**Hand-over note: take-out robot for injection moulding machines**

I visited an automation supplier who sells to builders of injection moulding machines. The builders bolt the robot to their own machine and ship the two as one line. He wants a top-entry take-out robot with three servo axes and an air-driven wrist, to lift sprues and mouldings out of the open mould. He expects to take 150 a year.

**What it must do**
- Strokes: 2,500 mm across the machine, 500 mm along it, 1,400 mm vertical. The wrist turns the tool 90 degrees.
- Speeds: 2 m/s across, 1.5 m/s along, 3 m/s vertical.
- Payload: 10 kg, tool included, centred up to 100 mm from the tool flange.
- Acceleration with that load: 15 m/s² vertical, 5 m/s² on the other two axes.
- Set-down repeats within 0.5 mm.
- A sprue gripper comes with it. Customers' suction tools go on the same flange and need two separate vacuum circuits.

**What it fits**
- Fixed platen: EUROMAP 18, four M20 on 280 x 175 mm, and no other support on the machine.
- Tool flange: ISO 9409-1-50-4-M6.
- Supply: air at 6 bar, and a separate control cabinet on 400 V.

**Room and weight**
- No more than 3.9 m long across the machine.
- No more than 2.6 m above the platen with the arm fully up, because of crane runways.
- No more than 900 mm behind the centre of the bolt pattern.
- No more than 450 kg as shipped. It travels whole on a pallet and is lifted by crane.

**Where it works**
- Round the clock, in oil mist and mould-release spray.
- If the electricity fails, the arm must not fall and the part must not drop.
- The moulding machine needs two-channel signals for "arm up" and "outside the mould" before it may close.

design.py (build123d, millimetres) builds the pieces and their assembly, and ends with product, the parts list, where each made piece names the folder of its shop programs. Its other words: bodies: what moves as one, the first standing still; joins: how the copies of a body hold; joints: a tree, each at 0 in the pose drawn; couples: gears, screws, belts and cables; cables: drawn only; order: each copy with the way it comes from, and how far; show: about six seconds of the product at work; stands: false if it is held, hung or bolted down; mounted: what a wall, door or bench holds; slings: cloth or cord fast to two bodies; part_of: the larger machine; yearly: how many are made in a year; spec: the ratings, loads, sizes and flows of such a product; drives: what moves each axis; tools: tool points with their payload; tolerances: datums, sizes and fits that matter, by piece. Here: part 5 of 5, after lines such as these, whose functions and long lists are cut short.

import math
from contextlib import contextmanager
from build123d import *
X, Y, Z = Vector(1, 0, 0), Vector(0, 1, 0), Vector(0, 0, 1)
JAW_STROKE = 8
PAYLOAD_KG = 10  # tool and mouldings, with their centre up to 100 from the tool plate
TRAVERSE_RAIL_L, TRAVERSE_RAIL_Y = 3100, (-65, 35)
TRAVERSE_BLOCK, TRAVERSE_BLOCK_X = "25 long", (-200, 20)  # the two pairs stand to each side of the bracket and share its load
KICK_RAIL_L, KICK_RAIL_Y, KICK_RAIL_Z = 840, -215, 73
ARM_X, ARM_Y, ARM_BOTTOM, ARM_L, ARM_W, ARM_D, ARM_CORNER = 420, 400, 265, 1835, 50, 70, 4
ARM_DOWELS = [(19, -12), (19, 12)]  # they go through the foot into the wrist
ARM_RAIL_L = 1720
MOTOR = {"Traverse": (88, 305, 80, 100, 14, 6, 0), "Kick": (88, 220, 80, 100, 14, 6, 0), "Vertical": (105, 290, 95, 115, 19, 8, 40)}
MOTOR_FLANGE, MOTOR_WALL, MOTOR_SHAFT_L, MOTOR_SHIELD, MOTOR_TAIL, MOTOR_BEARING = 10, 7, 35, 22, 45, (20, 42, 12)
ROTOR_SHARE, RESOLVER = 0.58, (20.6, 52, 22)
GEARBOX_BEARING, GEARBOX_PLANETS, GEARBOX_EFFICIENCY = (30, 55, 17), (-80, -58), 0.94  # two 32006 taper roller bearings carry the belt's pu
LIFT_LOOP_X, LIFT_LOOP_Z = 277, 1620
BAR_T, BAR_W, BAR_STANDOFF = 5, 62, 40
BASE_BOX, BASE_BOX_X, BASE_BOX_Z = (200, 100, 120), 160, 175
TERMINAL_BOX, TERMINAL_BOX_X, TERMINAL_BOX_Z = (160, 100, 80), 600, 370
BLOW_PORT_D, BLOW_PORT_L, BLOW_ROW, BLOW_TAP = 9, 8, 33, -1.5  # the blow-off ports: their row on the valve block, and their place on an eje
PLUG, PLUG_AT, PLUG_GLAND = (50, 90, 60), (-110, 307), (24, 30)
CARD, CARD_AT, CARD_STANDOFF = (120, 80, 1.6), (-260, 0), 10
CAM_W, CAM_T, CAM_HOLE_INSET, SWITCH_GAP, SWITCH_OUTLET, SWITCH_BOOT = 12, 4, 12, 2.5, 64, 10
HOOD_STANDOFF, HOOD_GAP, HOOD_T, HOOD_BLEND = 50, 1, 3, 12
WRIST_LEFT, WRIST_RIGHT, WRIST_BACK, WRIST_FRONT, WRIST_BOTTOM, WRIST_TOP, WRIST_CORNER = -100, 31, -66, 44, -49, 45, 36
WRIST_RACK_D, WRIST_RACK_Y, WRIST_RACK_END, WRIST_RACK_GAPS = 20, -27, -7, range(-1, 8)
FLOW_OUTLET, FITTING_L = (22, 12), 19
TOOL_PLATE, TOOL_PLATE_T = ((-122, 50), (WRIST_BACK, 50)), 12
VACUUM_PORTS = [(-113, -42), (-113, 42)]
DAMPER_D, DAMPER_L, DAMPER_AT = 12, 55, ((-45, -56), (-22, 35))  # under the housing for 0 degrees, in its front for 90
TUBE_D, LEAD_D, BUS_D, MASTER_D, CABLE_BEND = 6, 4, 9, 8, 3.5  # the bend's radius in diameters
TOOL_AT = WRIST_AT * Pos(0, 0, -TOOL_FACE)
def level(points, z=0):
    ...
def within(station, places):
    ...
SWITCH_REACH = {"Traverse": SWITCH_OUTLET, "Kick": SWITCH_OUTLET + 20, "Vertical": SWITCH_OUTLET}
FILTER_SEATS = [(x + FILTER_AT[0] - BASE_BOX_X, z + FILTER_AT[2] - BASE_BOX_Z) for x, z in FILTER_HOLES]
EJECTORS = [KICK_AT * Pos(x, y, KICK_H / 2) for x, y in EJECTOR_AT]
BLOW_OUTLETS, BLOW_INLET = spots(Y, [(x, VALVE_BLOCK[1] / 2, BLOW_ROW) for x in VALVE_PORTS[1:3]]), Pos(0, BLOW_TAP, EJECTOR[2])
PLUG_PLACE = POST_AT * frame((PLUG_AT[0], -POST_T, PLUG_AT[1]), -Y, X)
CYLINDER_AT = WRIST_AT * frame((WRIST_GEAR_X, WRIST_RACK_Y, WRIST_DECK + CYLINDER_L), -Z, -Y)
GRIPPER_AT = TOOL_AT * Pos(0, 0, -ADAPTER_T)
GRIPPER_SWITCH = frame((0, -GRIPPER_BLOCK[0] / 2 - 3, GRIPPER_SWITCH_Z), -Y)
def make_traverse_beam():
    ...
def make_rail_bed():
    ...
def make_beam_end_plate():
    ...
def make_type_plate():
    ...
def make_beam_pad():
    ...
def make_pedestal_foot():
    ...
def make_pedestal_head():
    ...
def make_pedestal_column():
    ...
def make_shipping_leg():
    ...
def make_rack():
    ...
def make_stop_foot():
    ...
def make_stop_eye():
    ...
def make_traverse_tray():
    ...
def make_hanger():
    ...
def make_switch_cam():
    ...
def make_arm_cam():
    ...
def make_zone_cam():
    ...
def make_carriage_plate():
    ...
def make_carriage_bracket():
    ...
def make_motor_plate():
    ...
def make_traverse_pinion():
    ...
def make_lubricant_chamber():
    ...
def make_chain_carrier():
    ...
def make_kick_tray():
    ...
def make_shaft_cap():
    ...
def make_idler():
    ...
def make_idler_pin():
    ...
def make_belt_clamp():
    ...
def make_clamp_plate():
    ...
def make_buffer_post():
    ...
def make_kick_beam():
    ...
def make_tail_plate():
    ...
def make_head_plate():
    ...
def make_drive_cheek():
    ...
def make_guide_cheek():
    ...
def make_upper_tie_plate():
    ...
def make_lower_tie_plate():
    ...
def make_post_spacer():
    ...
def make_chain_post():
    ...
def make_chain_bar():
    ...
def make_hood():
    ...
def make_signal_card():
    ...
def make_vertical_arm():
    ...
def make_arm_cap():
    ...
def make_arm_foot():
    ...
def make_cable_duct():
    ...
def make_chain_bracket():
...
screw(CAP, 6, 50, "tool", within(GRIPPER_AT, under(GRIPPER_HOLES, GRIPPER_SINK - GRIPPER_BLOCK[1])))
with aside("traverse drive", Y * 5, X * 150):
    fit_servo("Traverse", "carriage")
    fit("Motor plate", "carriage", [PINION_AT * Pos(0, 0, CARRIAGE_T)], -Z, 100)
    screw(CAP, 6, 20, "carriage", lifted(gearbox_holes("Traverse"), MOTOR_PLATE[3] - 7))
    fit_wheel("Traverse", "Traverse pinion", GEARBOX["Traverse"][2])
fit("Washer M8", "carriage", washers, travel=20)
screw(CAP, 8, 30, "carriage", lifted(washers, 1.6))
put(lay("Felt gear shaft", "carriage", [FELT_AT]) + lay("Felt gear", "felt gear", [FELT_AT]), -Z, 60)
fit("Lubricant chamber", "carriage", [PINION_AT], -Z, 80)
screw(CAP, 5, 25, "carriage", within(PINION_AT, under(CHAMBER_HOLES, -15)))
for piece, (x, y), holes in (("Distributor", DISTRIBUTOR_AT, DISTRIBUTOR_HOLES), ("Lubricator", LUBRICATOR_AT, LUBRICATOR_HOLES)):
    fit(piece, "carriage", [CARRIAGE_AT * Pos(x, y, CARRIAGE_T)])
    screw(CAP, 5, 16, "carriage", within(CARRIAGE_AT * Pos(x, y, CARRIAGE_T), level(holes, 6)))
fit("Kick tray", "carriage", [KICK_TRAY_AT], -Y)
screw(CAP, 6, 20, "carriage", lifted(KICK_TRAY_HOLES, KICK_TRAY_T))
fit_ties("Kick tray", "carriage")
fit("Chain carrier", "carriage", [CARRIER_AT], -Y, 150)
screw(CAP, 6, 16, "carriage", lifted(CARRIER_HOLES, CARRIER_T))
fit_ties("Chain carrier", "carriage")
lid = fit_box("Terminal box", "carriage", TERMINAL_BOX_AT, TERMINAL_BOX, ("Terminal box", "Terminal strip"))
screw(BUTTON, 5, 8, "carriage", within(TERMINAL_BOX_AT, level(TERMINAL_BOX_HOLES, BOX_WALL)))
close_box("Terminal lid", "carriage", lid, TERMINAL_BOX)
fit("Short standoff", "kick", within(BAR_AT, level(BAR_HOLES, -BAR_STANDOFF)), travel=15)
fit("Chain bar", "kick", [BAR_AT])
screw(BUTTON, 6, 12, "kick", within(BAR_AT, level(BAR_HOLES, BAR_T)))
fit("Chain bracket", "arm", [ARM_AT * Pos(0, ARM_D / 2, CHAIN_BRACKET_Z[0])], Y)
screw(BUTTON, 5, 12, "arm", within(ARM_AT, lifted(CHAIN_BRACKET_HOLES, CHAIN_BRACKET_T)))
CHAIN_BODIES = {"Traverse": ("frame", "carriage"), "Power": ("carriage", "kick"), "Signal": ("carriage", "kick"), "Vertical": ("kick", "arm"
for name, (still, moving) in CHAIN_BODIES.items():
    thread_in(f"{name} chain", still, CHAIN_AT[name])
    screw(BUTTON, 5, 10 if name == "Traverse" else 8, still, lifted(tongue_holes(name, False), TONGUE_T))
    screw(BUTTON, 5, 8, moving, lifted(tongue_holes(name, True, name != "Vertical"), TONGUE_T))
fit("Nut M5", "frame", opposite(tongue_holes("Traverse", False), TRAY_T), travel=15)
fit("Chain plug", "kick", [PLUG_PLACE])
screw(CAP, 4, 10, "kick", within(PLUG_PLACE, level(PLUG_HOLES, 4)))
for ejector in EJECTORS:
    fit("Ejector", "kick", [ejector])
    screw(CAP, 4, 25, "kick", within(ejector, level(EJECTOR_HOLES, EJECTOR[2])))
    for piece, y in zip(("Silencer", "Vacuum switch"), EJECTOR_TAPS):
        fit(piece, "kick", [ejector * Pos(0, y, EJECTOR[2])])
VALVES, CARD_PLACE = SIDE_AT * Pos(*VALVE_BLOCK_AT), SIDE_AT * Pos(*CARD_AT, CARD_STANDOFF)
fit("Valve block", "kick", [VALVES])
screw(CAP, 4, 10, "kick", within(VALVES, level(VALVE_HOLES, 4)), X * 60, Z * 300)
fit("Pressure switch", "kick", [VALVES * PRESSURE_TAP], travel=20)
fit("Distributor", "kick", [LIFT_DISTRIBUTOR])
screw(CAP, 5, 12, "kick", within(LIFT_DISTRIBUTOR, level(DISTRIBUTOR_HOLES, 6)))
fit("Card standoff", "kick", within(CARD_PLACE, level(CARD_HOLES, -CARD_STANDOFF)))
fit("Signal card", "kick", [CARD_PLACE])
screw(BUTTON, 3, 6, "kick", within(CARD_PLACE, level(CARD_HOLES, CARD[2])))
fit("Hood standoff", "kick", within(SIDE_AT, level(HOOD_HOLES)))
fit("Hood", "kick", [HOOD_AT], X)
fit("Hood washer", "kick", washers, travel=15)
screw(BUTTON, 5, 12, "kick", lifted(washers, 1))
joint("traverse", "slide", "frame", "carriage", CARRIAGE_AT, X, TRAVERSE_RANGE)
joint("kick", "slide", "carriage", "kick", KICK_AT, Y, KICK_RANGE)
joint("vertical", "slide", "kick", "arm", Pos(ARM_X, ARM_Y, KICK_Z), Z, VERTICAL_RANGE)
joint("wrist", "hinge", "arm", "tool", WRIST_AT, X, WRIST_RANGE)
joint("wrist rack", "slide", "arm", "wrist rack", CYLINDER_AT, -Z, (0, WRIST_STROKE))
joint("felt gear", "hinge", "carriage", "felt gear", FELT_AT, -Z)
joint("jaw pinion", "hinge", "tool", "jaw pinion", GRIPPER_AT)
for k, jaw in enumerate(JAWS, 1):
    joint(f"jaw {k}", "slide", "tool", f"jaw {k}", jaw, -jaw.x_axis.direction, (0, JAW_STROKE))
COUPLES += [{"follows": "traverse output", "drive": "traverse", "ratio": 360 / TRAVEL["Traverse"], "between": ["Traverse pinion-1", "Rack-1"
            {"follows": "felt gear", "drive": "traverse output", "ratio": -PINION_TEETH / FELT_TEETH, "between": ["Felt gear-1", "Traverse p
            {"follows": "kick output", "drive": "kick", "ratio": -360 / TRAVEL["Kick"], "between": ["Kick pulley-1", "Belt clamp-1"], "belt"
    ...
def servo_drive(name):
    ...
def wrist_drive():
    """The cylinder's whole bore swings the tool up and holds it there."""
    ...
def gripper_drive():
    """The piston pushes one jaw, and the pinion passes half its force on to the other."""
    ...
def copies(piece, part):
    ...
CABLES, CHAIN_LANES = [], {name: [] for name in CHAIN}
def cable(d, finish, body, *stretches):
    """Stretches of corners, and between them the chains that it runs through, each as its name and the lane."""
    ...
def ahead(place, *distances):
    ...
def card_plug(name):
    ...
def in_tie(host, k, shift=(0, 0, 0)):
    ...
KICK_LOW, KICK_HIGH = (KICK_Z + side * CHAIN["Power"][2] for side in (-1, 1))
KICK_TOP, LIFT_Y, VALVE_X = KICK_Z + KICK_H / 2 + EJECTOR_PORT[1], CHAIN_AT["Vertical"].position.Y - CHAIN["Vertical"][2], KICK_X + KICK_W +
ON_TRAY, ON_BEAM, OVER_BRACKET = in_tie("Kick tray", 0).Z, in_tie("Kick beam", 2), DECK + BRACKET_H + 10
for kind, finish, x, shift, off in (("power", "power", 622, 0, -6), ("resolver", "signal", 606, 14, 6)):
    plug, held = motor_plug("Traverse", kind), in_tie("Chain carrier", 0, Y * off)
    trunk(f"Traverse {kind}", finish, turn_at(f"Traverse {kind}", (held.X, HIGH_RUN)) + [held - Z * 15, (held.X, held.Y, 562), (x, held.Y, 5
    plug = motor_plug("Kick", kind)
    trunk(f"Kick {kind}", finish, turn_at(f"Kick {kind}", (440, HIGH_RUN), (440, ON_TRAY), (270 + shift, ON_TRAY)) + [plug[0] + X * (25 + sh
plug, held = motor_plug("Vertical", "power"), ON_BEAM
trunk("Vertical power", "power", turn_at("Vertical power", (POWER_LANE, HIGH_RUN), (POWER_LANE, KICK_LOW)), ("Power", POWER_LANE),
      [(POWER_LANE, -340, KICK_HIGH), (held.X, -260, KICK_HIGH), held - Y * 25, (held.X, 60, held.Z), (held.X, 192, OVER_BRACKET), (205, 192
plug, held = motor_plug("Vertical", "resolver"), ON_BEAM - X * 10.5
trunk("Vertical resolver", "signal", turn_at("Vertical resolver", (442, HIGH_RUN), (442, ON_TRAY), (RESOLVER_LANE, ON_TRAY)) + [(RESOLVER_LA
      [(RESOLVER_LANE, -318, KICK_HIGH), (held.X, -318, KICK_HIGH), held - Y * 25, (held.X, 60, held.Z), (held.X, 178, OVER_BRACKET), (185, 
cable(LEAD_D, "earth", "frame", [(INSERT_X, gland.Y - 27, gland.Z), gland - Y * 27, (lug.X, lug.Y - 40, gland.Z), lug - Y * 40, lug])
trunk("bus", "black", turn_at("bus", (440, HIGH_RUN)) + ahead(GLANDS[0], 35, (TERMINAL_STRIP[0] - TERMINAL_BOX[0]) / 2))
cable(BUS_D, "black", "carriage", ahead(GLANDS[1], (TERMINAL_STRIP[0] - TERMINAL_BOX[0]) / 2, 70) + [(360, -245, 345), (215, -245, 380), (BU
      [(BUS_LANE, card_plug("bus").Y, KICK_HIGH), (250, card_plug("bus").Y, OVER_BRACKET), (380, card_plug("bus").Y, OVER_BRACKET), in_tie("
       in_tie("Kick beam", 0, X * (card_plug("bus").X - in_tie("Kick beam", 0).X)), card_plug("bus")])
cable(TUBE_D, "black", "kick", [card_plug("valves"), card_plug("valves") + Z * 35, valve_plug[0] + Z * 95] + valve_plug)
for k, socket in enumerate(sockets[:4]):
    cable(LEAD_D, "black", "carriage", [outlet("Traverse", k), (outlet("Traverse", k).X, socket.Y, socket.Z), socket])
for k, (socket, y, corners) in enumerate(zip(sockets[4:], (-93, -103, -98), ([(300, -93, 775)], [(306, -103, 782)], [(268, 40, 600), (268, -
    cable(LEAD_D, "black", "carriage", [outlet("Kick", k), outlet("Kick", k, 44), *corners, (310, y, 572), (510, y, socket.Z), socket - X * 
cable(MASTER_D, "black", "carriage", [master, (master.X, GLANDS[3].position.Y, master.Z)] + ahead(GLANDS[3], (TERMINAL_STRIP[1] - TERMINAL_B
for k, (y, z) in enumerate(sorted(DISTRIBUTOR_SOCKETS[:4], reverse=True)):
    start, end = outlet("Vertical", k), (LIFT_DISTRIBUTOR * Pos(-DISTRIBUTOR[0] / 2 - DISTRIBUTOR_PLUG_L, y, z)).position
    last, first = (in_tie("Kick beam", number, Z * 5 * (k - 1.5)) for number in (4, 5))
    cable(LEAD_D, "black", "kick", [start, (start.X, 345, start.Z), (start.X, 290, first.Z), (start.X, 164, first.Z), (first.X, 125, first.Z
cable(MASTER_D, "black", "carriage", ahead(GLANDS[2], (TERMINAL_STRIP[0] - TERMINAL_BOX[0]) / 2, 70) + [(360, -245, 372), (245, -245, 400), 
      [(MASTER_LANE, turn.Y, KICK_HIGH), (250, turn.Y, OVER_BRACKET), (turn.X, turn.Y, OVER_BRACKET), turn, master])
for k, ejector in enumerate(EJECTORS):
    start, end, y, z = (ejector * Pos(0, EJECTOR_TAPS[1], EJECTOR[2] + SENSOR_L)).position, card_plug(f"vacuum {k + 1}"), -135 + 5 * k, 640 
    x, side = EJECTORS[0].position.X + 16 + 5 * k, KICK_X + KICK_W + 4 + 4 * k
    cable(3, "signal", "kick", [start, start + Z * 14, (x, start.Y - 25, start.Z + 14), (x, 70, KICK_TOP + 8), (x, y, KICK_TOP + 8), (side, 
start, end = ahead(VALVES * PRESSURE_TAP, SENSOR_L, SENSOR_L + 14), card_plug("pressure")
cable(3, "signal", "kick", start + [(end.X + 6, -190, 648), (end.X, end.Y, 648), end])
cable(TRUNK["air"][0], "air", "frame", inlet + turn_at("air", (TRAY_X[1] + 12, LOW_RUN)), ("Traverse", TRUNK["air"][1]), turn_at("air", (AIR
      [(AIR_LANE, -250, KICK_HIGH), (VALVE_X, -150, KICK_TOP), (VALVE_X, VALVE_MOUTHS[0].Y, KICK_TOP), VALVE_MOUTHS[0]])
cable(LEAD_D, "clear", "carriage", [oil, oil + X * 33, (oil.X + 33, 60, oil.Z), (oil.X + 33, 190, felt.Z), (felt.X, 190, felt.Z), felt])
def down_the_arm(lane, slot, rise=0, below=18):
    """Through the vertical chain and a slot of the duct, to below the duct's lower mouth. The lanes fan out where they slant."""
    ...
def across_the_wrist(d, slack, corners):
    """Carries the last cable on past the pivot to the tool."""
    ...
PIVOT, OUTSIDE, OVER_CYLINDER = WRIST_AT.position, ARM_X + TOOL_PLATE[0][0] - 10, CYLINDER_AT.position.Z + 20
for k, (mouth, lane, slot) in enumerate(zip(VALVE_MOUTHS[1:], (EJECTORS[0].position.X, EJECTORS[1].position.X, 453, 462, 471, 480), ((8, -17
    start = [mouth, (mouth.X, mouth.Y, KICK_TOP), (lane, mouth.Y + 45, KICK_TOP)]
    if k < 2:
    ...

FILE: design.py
# Blow-off air, from the valve block to the cups' side of each ejector's non-return valve
for k, (port, ejector) in enumerate(zip(within(VALVES, BLOW_OUTLETS), EJECTORS)):
    mouth, (over, inlet) = ahead(port, BLOW_PORT_L)[0], ahead(ejector * BLOW_INLET, BLOW_PORT_L + 26 - 8 * k, BLOW_PORT_L)
    lane, z = 468 + 8 * k, KICK_TOP + 8
    cable(LEAD_D, "air", "kick", [mouth, (mouth.X, mouth.Y, z), (lane, mouth.Y + 30, z), (lane, 70, z), (lane, over.Y, over.Z), over, inlet])

# The wrist's switches: a cable from the card to the plug at the chain's foot, and three leads from there
bottom, left = within(PLUG_PLACE, plug_glands())
start, over, held = card_plug("wrist"), in_tie("Kick beam", 1), ON_BEAM + X * 10.5
cable(7, "signal", "kick", [start, (start.X, start.Y, over.Z), (held.X, start.Y, over.Z), held - Y * 25, (held.X, 10, held.Z), (held.X - 6, 70, KICK_HIGH), (bottom.position.X, bottom.position.Y, 850)] + ahead(bottom, PLUG_GLAND[0]))
for k, (rise, slot) in enumerate(((-5, (8, -10)), (0, (4, -5)), (5, (8, 4.5)))):
    start = [point + Y * rise for point in ahead(left, PLUG_GLAND[0], PLUG_GLAND[0] + 22)]
    route = start + [(start[1].X, start[1].Y, 865 + rise), (LIFT_LOOP_X - 28, LIFT_Y - rise, 865 + rise)], *down_the_arm(LIFT_LOOP_X - 28, slot, rise, (34, 26, 18)[k])
    if k < 2:
        top, end = ((CYLINDER_AT * cylinder_switches()[k] * Pos(0, 0, z)).position for z in (-cylinder_switches()[k].position.Z - 14, -12))
        cable(3, "signal", "kick", *route, [(top.X + 14 * (1 - k), top.Y, OVER_CYLINDER + 24 + 10 * k), top, end])
    else:
        cable(3, "signal", "kick", *route, [(OUTSIDE, ARM_Y + slot[1], OVER_CYLINDER + 30), (OUTSIDE, ARM_Y + slot[1], PIVOT.Z + 50)])
        switch = GRIPPER_AT * GRIPPER_SWITCH
        across_the_wrist(3, (OUTSIDE, ARM_Y + slot[1], PIVOT.Z - 40), [(OUTSIDE, ARM_Y + slot[1], switch.position.Z - 25), (ARM_X - 60, switch.position.Y - 20, switch.position.Z - 25)] + ahead(switch, 23, 0))


if __name__ == "__main__":
    assembly = Compound(children=[
        *copies("Pedestal foot", make_pedestal_foot()),  # Pedestal foot
        *copies("Pedestal column", make_pedestal_column()),  # Pedestal column
        *copies("Pedestal head", make_pedestal_head()),  # Pedestal head
        *copies("Traverse beam", make_traverse_beam()),  # Traverse beam
        *copies("Rail bed", make_rail_bed()),  # Rail bed
        *copies("Beam pad", make_beam_pad()),  # Beam pad
        *copies("Shipping leg", make_shipping_leg()),  # Shipping leg
        *copies("Switch cam", make_switch_cam()),  # Switch cam
        *copies("Zone cam", make_zone_cam()),  # Zone cam
        *copies("Rack", make_rack()),  # Rack
        *copies("Stop foot", make_stop_foot()),  # Stop foot
        *copies("Stop eye", make_stop_eye()),  # Stop eye
        *copies("Beam end plate", make_beam_end_plate()),  # Beam end plate
        *copies("Type plate", make_type_plate()),  # Type plate
        *copies("Hanger", make_hanger()),  # Hanger
        *copies("Traverse tray", make_traverse_tray()),  # Traverse tray
        *copies("Carriage bracket", make_carriage_bracket()),  # Carriage bracket
        *copies("Carriage plate", make_carriage_plate()),  # Carriage plate
        *copies("Shaft cap", make_shaft_cap()),  # Shaft cap
        *copies("Idler pin", make_idler_pin()),  # Idler pin
        *copies("Idler", make_idler()),  # Idler
        *copies("Head plate", make_head_plate()),  # Head plate
        *copies("Belt clamp", make_belt_clamp()),  # Belt clamp
        *copies("Drive cheek", make_drive_cheek()),  # Drive cheek
        *copies("Clamp plate", make_clamp_plate()),  # Clamp plate
        *copies("Kick beam", make_kick_beam()),  # Kick beam
        *copies("Tail plate", make_tail_plate()),  # Tail plate
        *copies("Vertical arm", make_vertical_arm()),  # Vertical arm
        *copies("Arm cam", make_arm_cam()),  # Arm cam
        *copies("Guide cheek", make_guide_cheek()),  # Guide cheek
        *copies("Upper tie plate", make_upper_tie_plate()),  # Upper tie plate
        *copies("Lower tie plate", make_lower_tie_plate()),  # Lower tie plate
        *copies("Buffer post", make_buffer_post()),  # Buffer post
        *copies("Arm foot", make_arm_foot()),  # Arm foot
        *copies("Arm cap", make_arm_cap()),  # Arm cap
        *copies("Cable duct", make_cable_duct()),  # Cable duct
        *copies("Wrist housing", make_wrist_housing()),  # Wrist housing
        *copies("Wrist rack", make_wrist_rack()),  # Wrist rack
        *copies("Wrist shaft", make_wrist_shaft()),  # Wrist shaft
        *copies("Wrist cover", make_wrist_cover()),  # Wrist cover
        *copies("Swivel cheek", make_swivel_cheek()),  # Swivel cheek
        *copies("Tool plate", make_tool_plate()),  # Tool plate
        *copies("Gripper adapter", make_gripper_adapter()),  # Gripper adapter
        *copies("Gripper finger", make_gripper_finger()),  # Gripper finger
        *copies("Finger pad", make_finger_pad()),  # Finger pad
        *copies("Motor plate", make_motor_plate()),  # Motor plate
        *copies("Traverse pinion", make_traverse_pinion()),  # Traverse pinion
        *copies("Lubricant chamber", make_lubricant_chamber()),  # Lubricant chamber
        *copies("Kick tray", make_kick_tray()),  # Kick tray
        *copies("Chain carrier", make_chain_carrier()),  # Chain carrier
        *copies("Chain bar", make_chain_bar()),  # Chain bar
        *copies("Post spacer", make_post_spacer()),  # Post spacer
        *copies("Chain post", make_chain_post()),  # Chain post
        *copies("Chain bracket", make_chain_bracket()),  # Chain bracket
        *copies("Signal card", make_signal_card()),  # Signal card
        *copies("Hood", make_hood()),  # Hood
        *copies("Washer M16", make_ring(17, 30, 3)),  # Washer M16
        *copies("Pallet bolt", make_pallet_bolt()),  # Pallet bolt
        *copies("Traverse rail", make_rail(25, TRAVERSE_RAIL_L)),  # Traverse rail
        *copies("Traverse block", make_block(25, TRAVERSE_BLOCK)),  # Traverse block
        *copies("Stop buffer", make_stop_buffer()),  # Stop buffer
        *copies("Washer M6", make_ring(6.4, 12, 1.6)),  # Washer M6
        *copies("Earth lug", make_earth_lug()),  # Earth lug
        *copies("Base box", make_base_box()),  # Base box
        *copies("Base socket", make_base_socket()),  # Base socket
        *copies("Base insert", make_base_insert()),  # Base insert
        *copies("Nut M5", make_nut(5, 8, 4.7)),  # Nut M5
        *copies("Base lid", make_lid(BASE_BOX, FILTER_SEATS)),  # Base lid
        *copies("Filter regulator", make_filter_regulator()),  # Filter regulator
        *copies("Shut-off valve", make_shut_off_valve()),  # Shut-off valve
        *copies("Filter bowl", make_filter_bowl()),  # Filter bowl
        *copies("Gauge", make_gauge()),  # Gauge
        *copies("Dowel 8x24", make_dowel(8, 24)),  # Dowel 8x24
        *copies("Dowel 6x12", make_dowel(6, 12)),  # Dowel 6x12
        *copies("Dowel 6x40", make_dowel(6, 40)),  # Dowel 6x40
        *copies("Switch", make_switch(SWITCH_OUTLET)),  # Switch
        *copies("Safety switch", make_switch(SWITCH_OUTLET)),  # Safety switch
        *copies("Switch nut", make_nut(12, 18, 6)),  # Switch nut
        *copies("Long switch", make_switch(SWITCH_REACH["Kick"])),  # Long switch
        *copies("Kick gearbox sun", make_gearbox_sun("Kick")),  # Kick gearbox sun
        *copies("Kick gearbox output", make_gearbox_output("Kick")),  # Kick gearbox output
        *copies("Kick gearbox housing", make_gearbox_housing("Kick")),  # Kick gearbox housing
        *copies("Kick gearbox bearing", make_unit_bearing(*GEARBOX_BEARING)),  # Kick gearbox bearing
        *copies("Kick motor housing", make_motor_housing("Kick")),  # Kick motor housing
        *copies("Kick stator", make_stator("Kick")),  # Kick stator
        *copies("Kick rotor", make_rotor("Kick")),  # Kick rotor
        *copies("Kick motor bearing", make_unit_bearing(*MOTOR_BEARING)),  # Kick motor bearing
        *copies("Kick resolver", make_ring(*RESOLVER)),  # Kick resolver
        *copies("Hub plug", make_hole_plug(10)),  # Hub plug
        *copies("Motor plug", make_motor_plug()),  # Motor plug
        *copies("Parallel key", make_parallel_key()),  # Parallel key
        *copies("Kick pulley", make_pulley("Kick")),  # Kick pulley
        *copies("Idler inner ring", make_inner_ring(6003)),  # Idler inner ring
        *copies("Idler outer ring", make_outer_ring(6003)),  # Idler outer ring
        *copies("Circlip", make_circlip()),  # Circlip
        *copies("Dowel 6x20", make_dowel(6, 20)),  # Dowel 6x20
        *copies("Kick belt", make_belt("Kick")),  # Kick belt
        *copies("Dowel 6x30", make_dowel(6, 30)),  # Dowel 6x30
        *copies("Kick rail", make_rail(20, KICK_RAIL_L)),  # Kick rail
        *copies("Bus tie", make_cable_tie("Bus tie")),  # Bus tie
        *copies("Wrist tie", make_cable_tie("Wrist tie")),  # Wrist tie
        *copies("Trunk tie", make_cable_tie("Trunk tie")),  # Trunk tie
        *copies("Lead tie", make_cable_tie("Lead tie")),  # Lead tie
        *copies("Kick block", make_block(20, 20)),  # Kick block
        *copies("Lock nut", make_nut(8, 13, 4)),  # Lock nut
        *copies("Short standoff", make_standoff(6, BAR_STANDOFF)),  # Short standoff
        *copies("Buffer", make_buffer("Buffer")),  # Buffer
        *copies("Lift buffer", make_buffer("Lift buffer")),  # Lift buffer
        *copies("Vertical gearbox sun", make_gearbox_sun("Vertical")),  # Vertical gearbox sun
        *copies("Vertical gearbox output", make_gearbox_output("Vertical")),  # Vertical gearbox output
        *copies("Vertical gearbox housing", make_gearbox_housing("Vertical")),  # Vertical gearbox housing
        *copies("Vertical gearbox bearing", make_unit_bearing(*GEARBOX_BEARING)),  # Vertical gearbox bearing
        *copies("Vertical motor housing", make_motor_housing("Vertical")),  # Vertical motor housing
        *copies("Vertical stator", make_stator("Vertical")),  # Vertical stator
        *copies("Vertical rotor", make_rotor("Vertical")),  # Vertical rotor
        *copies("Vertical motor bearing", make_unit_bearing(*MOTOR_BEARING)),  # Vertical motor bearing
        *copies("Vertical resolver", make_ring(*RESOLVER)),  # Vertical resolver
        *copies("Vertical brake", make_brake()),  # Vertical brake
        *copies("Vertical pulley", make_pulley("Vertical")),  # Vertical pulley
        *copies("Vertical rail", make_rail(25, ARM_RAIL_L)),  # Vertical rail
        *copies("Vertical block", make_block(25, 25)),  # Vertical block
        *copies("Vertical belt", make_belt("Vertical")),  # Vertical belt
        *copies("Damper", make_damper()),  # Damper
        *copies("Damper nut", make_nut(DAMPER_D, 14, 4)),  # Damper nut
        *copies("Cylinder body", make_cylinder_body()),  # Cylinder body
        *copies("Cylinder rod", make_cylinder_rod()),  # Cylinder rod
        *copies("Magnetic switch", make_magnetic_switch()),  # Magnetic switch
        *copies("Flow control", make_flow_control()),  # Flow control
        *copies("Bore plug", make_hole_plug(WRIST_RACK_D)),  # Bore plug
        *copies("Wrist inner ring", make_inner_ring(6005)),  # Wrist inner ring
        *copies("Wrist outer ring", make_outer_ring(6005)),  # Wrist outer ring
        *copies("Spring pin", make_spring_pin()),  # Spring pin
        *copies("Fitting", make_fitting()),  # Fitting
        *copies("Gripper body", make_gripper_body()),  # Gripper body
        *copies("Gripper pinion", make_gripper_pinion()),  # Gripper pinion
        *copies("Gripper jaw", make_gripper_jaw()),  # Gripper jaw
        *copies("Check valve", make_check_valve()),  # Check valve
        *copies("Traverse gearbox sun", make_gearbox_sun("Traverse")),  # Traverse gearbox sun
        *copies("Traverse gearbox output", make_gearbox_output("Traverse")),  # Traverse gearbox output
        *copies("Traverse gearbox housing", make_gearbox_housing("Traverse")),  # Traverse gearbox housing
        *copies("Traverse gearbox bearing", make_unit_bearing(*GEARBOX_BEARING)),  # Traverse gearbox bearing
        *copies("Traverse motor housing", make_motor_housing("Traverse")),  # Traverse motor housing
        *copies("Traverse stator", make_stator("Traverse")),  # Traverse stator
        *copies("Traverse rotor", make_rotor("Traverse")),  # Traverse rotor
        *copies("Traverse motor bearing", make_unit_bearing(*MOTOR_BEARING)),  # Traverse motor bearing
        *copies("Traverse resolver", make_ring(*RESOLVER)),  # Traverse resolver
        *copies("Washer M8", make_ring(8.4, 16, 1.6)),  # Washer M8
        *copies("Felt gear shaft", make_felt_shaft()),  # Felt gear shaft
        *copies("Felt gear", make_felt_gear()),  # Felt gear
        *copies("Distributor", make_distributor()),  # Distributor
        *copies("Lubricator", make_lubricator()),  # Lubricator
        *copies("Motor tie", make_cable_tie("Motor tie")),  # Motor tie
        *copies("Terminal box", make_terminal_box()),  # Terminal box
        *copies("Terminal strip", make_terminal_strip()),  # Terminal strip
        *copies("Terminal lid", make_lid(TERMINAL_BOX)),  # Terminal lid
        *copies("Traverse chain", make_chain("Traverse")),  # Traverse chain
        *copies("Power chain", make_chain("Power")),  # Power chain
        *copies("Signal chain", make_chain("Signal")),  # Signal chain
        *copies("Vertical chain", make_chain("Vertical")),  # Vertical chain
        *copies("Chain plug", make_chain_plug()),  # Chain plug
        *copies("Ejector", make_ejector()),  # Ejector
        *copies("Silencer", make_silencer()),  # Silencer
        *copies("Vacuum switch", make_air_switch()),  # Vacuum switch
        *copies("Pressure switch", make_air_switch()),  # Pressure switch
        *copies("Valve block", make_valve_block()),  # Valve block
        *copies("Card standoff", make_standoff(3, CARD_STANDOFF)),  # Card standoff
        *copies("Hood standoff", make_standoff(5, HOOD_STANDOFF)),  # Hood standoff
        *copies("Hood washer", make_ring(5.3, 15, 1)),  # Hood washer
        *copies("Button screw M3x6", make_button_screw(3, 6)),  # Button screw M3x6
        *copies("Button screw M4x8 with thread lock", make_button_screw(4, 8)),  # Button screw M4x8 with thread lock
        *copies("Button screw M4x10", make_button_screw(4, 10)),  # Button screw M4x10
        *copies("Button screw M5x8 with thread lock", make_button_screw(5, 8)),  # Button screw M5x8 with thread lock
        *copies("Button screw M5x10 with thread lock", make_button_screw(5, 10)),  # Button screw M5x10 with thread lock
        *copies("Button screw M5x12", make_button_screw(5, 12)),  # Button screw M5x12
        *copies("Button screw M6x12 with thread lock", make_button_screw(6, 12)),  # Button screw M6x12 with thread lock
        *copies("Cap screw M4x10", make_cap_screw(4, 10)),  # Cap screw M4x10
        *copies("Cap screw M4x12", make_cap_screw(4, 12)),  # Cap screw M4x12
        *copies("Cap screw M4x25", make_cap_screw(4, 25)),  # Cap screw M4x25
        *copies("Cap screw M5x10 with thread lock", make_cap_screw(5, 10)),  # Cap screw M5x10 with thread lock
        *copies("Cap screw M5x12", make_cap_screw(5, 12)),  # Cap screw M5x12
        *copies("Cap screw M5x16 with thread lock", make_cap_screw(5, 16)),  # Cap screw M5x16 with thread lock
        *copies("Cap screw M5x20", make_cap_screw(5, 20)),  # Cap screw M5x20
        *copies("Cap screw M5x25 with thread lock", make_cap_screw(5, 25)),  # Cap screw M5x25 with thread lock
        *copies("Cap screw M6x12 with thread lock", make_cap_screw(6, 12)),  # Cap screw M6x12 with thread lock
        *copies("Cap screw M6x16 with thread lock", make_cap_screw(6, 16)),  # Cap screw M6x16 with thread lock
        *copies("Cap screw M6x20 with thread lock", make_cap_screw(6, 20)),  # Cap screw M6x20 with thread lock
        *copies("Cap screw M6x25", make_cap_screw(6, 25)),  # Cap screw M6x25
        *copies("Cap screw M6x30", make_cap_screw(6, 30)),  # Cap screw M6x30
        *copies("Cap screw M6x35", make_cap_screw(6, 35)),  # Cap screw M6x35
        *copies("Cap screw M6x50", make_cap_screw(6, 50)),  # Cap screw M6x50
        *copies("Cap screw M6x100", make_cap_screw(6, 100)),  # Cap screw M6x100
        *copies("Cap screw M8x16 with thread lock", make_cap_screw(8, 16)),  # Cap screw M8x16 with thread lock
        *copies("Cap screw M8x25", make_cap_screw(8, 25)),  # Cap screw M8x25
        *copies("Cap screw M8x30", make_cap_screw(8, 30)),  # Cap screw M8x30
        *copies("Cap screw M8x35", make_cap_screw(8, 35)),  # Cap screw M8x35
        *copies("Cap screw M8x45", make_cap_screw(8, 45)),  # Cap screw M8x45
        *copies("Cap screw M10x20 with thread lock", make_cap_screw(10, 20)),  # Cap screw M10x20 with thread lock
        *copies("Cap screw M16x40", make_cap_screw(16, 40)),  # Cap screw M16x40
        *copies("Countersunk screw M4x10", make_countersunk_screw(4, 10)),  # Countersunk screw M4x10
        *copies("Countersunk screw M4x16 with thread lock", make_countersunk_screw(4, 16)),  # Countersunk screw M4x16 with thread lock
    ])

product = {
    "name": "Three-axis servo take-out robot",
    "yearly": 150,
    "pieces": PIECES,

    "bodies": BODIES,
    "joins": JOINS,
    "joints": JOINTS,
    "couples": COUPLES,
    "slings": [[f"{name} chain-1", *bodies] for name, bodies in CHAIN_BODIES.items()] + [["Kick belt-1", "kick output", "kick"], ["Vertical belt-1", "vertical output", "arm"]],
    "drives": [servo_drive(name) for name in MOTOR] + [wrist_drive(), gripper_drive()],
    # The gripper that is fitted takes a moulding by its sprue, rib or rim; a mould's own suction tool goes on the same flange and the two vacuum ports
    "tools": [{"on": "Tool plate-1", "at": listed(TOOL_AT.position), "payload_kg": PAYLOAD_KG}],
    # Supply rails, all from the cabinet through the base's socket:
    #   560 V DC link, three servo drives: traverse 2.5 A (7.5 peak), kick 2 A (6), vertical 4 A (12), each by its power cable of 4 x 1.5 mm2
    #   24 V brake output, 0.8 A: a screened pair in the vertical power cable; the drive's brake relay and the stop circuit drop it
    #   7 V 10 kHz from each drive to its resolver, by the resolver cables
    #   24 V, 1 A, with the RS-485 pair: the bus cable, through the terminal box to the signal card, which makes its own 5 V
    #   24 V for the valve coils, 0.5 A: a core of its own in the bus cable, through a contact of the stop circuit
    #   earth: from the socket's earth contact by its own lead to the beam, and by each power cable to its motor and the link that carries it
    #   air at 6 bar: lockable shut-off and dump valve, filter-regulator, 10 mm hose, valve block
    # Limit, home and interlock switches of all three axes: leads to two distributors, master cables to the terminal box, and a core for each signal to the cabinet; none passes the card
    #   a limit switch opens its drive's enable; arm up and outside the mould have two outputs each, for the safety relay that lets the mould close
    # Vacuum switches: leads to the card's inputs 1 and 2; pressure switch: input 3; wrist and gripper switches: leads to the chain's plug, cable to inputs 4 to 6
    # Eight valve coils, 24 V 42 mA each: the card's drivers, by the valve cable. Without current nothing moves and nothing drops:
    #   the wrist's 5/3 valve shuts both ports, the gripper's 5/2 valve stays where it is and its check valve keeps its air in, the ejectors' supply valves stay open and their blow-off valves shut
    #   to let go, an ejector's supply valve shuts and its blow-off valve opens for a moment
    # The stop buttons are on the cabinet and its pendant, stop category 1: the valve supply drops, the drives brake, the vertical one with no more than its brake's torque and the others at peak torque, and after 0.3 s both drive contactors open
    #   and the brake falls in; the contactors' break contacts short each motor through resistors, the vertical one 0.5 s later by an off-delay relay; this also stops traverse and kick when the mains fail
    "cables": CABLES,
    "order": STEPS[0],
    "show": [{"move": {"traverse": -800}, "seconds": 0.8},
             {"move": {"vertical": -700, "wrist": 90}, "seconds": 0.7},
             {"move": {"kick": 400}, "seconds": 0.5},
             {"move": {"jaw 1": JAW_STROKE}, "seconds": 0.2},
             {"move": {"kick": 150}, "seconds": 0.4},
             {"move": {"vertical": 60}, "seconds": 0.6},
             {"move": {"traverse": 800, "wrist": 0, "kick": 450}, "seconds": 1.3},
             {"move": {"vertical": -600}, "seconds": 0.6},
             {"move": {"jaw 1": 0}, "seconds": 0.2},
             {"move": {"vertical": 0}, "seconds": 0.5},
             {"move": {"traverse": 0, "kick": 0}, "seconds": 0.8}],
    "tolerances": {"together": [["Pedestal head", "Beam pad"]],
                   **{piece: {"features": [{"at": listed(place.position), "d": 6, "size": "H7", "position": 0.02} for place in level(ARM_DOWELS, z)]}
                      for piece, z in (("Vertical arm", 5), ("Arm foot", -5), ("Wrist housing", WRIST_TOP - 5))}},
    "stands": False,
    "mounted": ["Pedestal foot-1", "Shipping leg-1", "Shipping leg-2"],  # the foot is bolted to the fixed platen; the legs only to the pallet
    "part_of": "injection moulding machine",
    "spec": {"grams": 390000,  # an estimate: 380 kg for the robot, and its shipping legs
             "flows": [{"of": "air", "bar": 0.8, "bore": 2, "in": listed((TOOL_AT * Pos(x, y, 1)).position), "out": listed((TOOL_AT * Pos(x, y, TOOL_PLATE_T + FITTING_L - 3)).position)} for x, y in VACUUM_PORTS]},
}
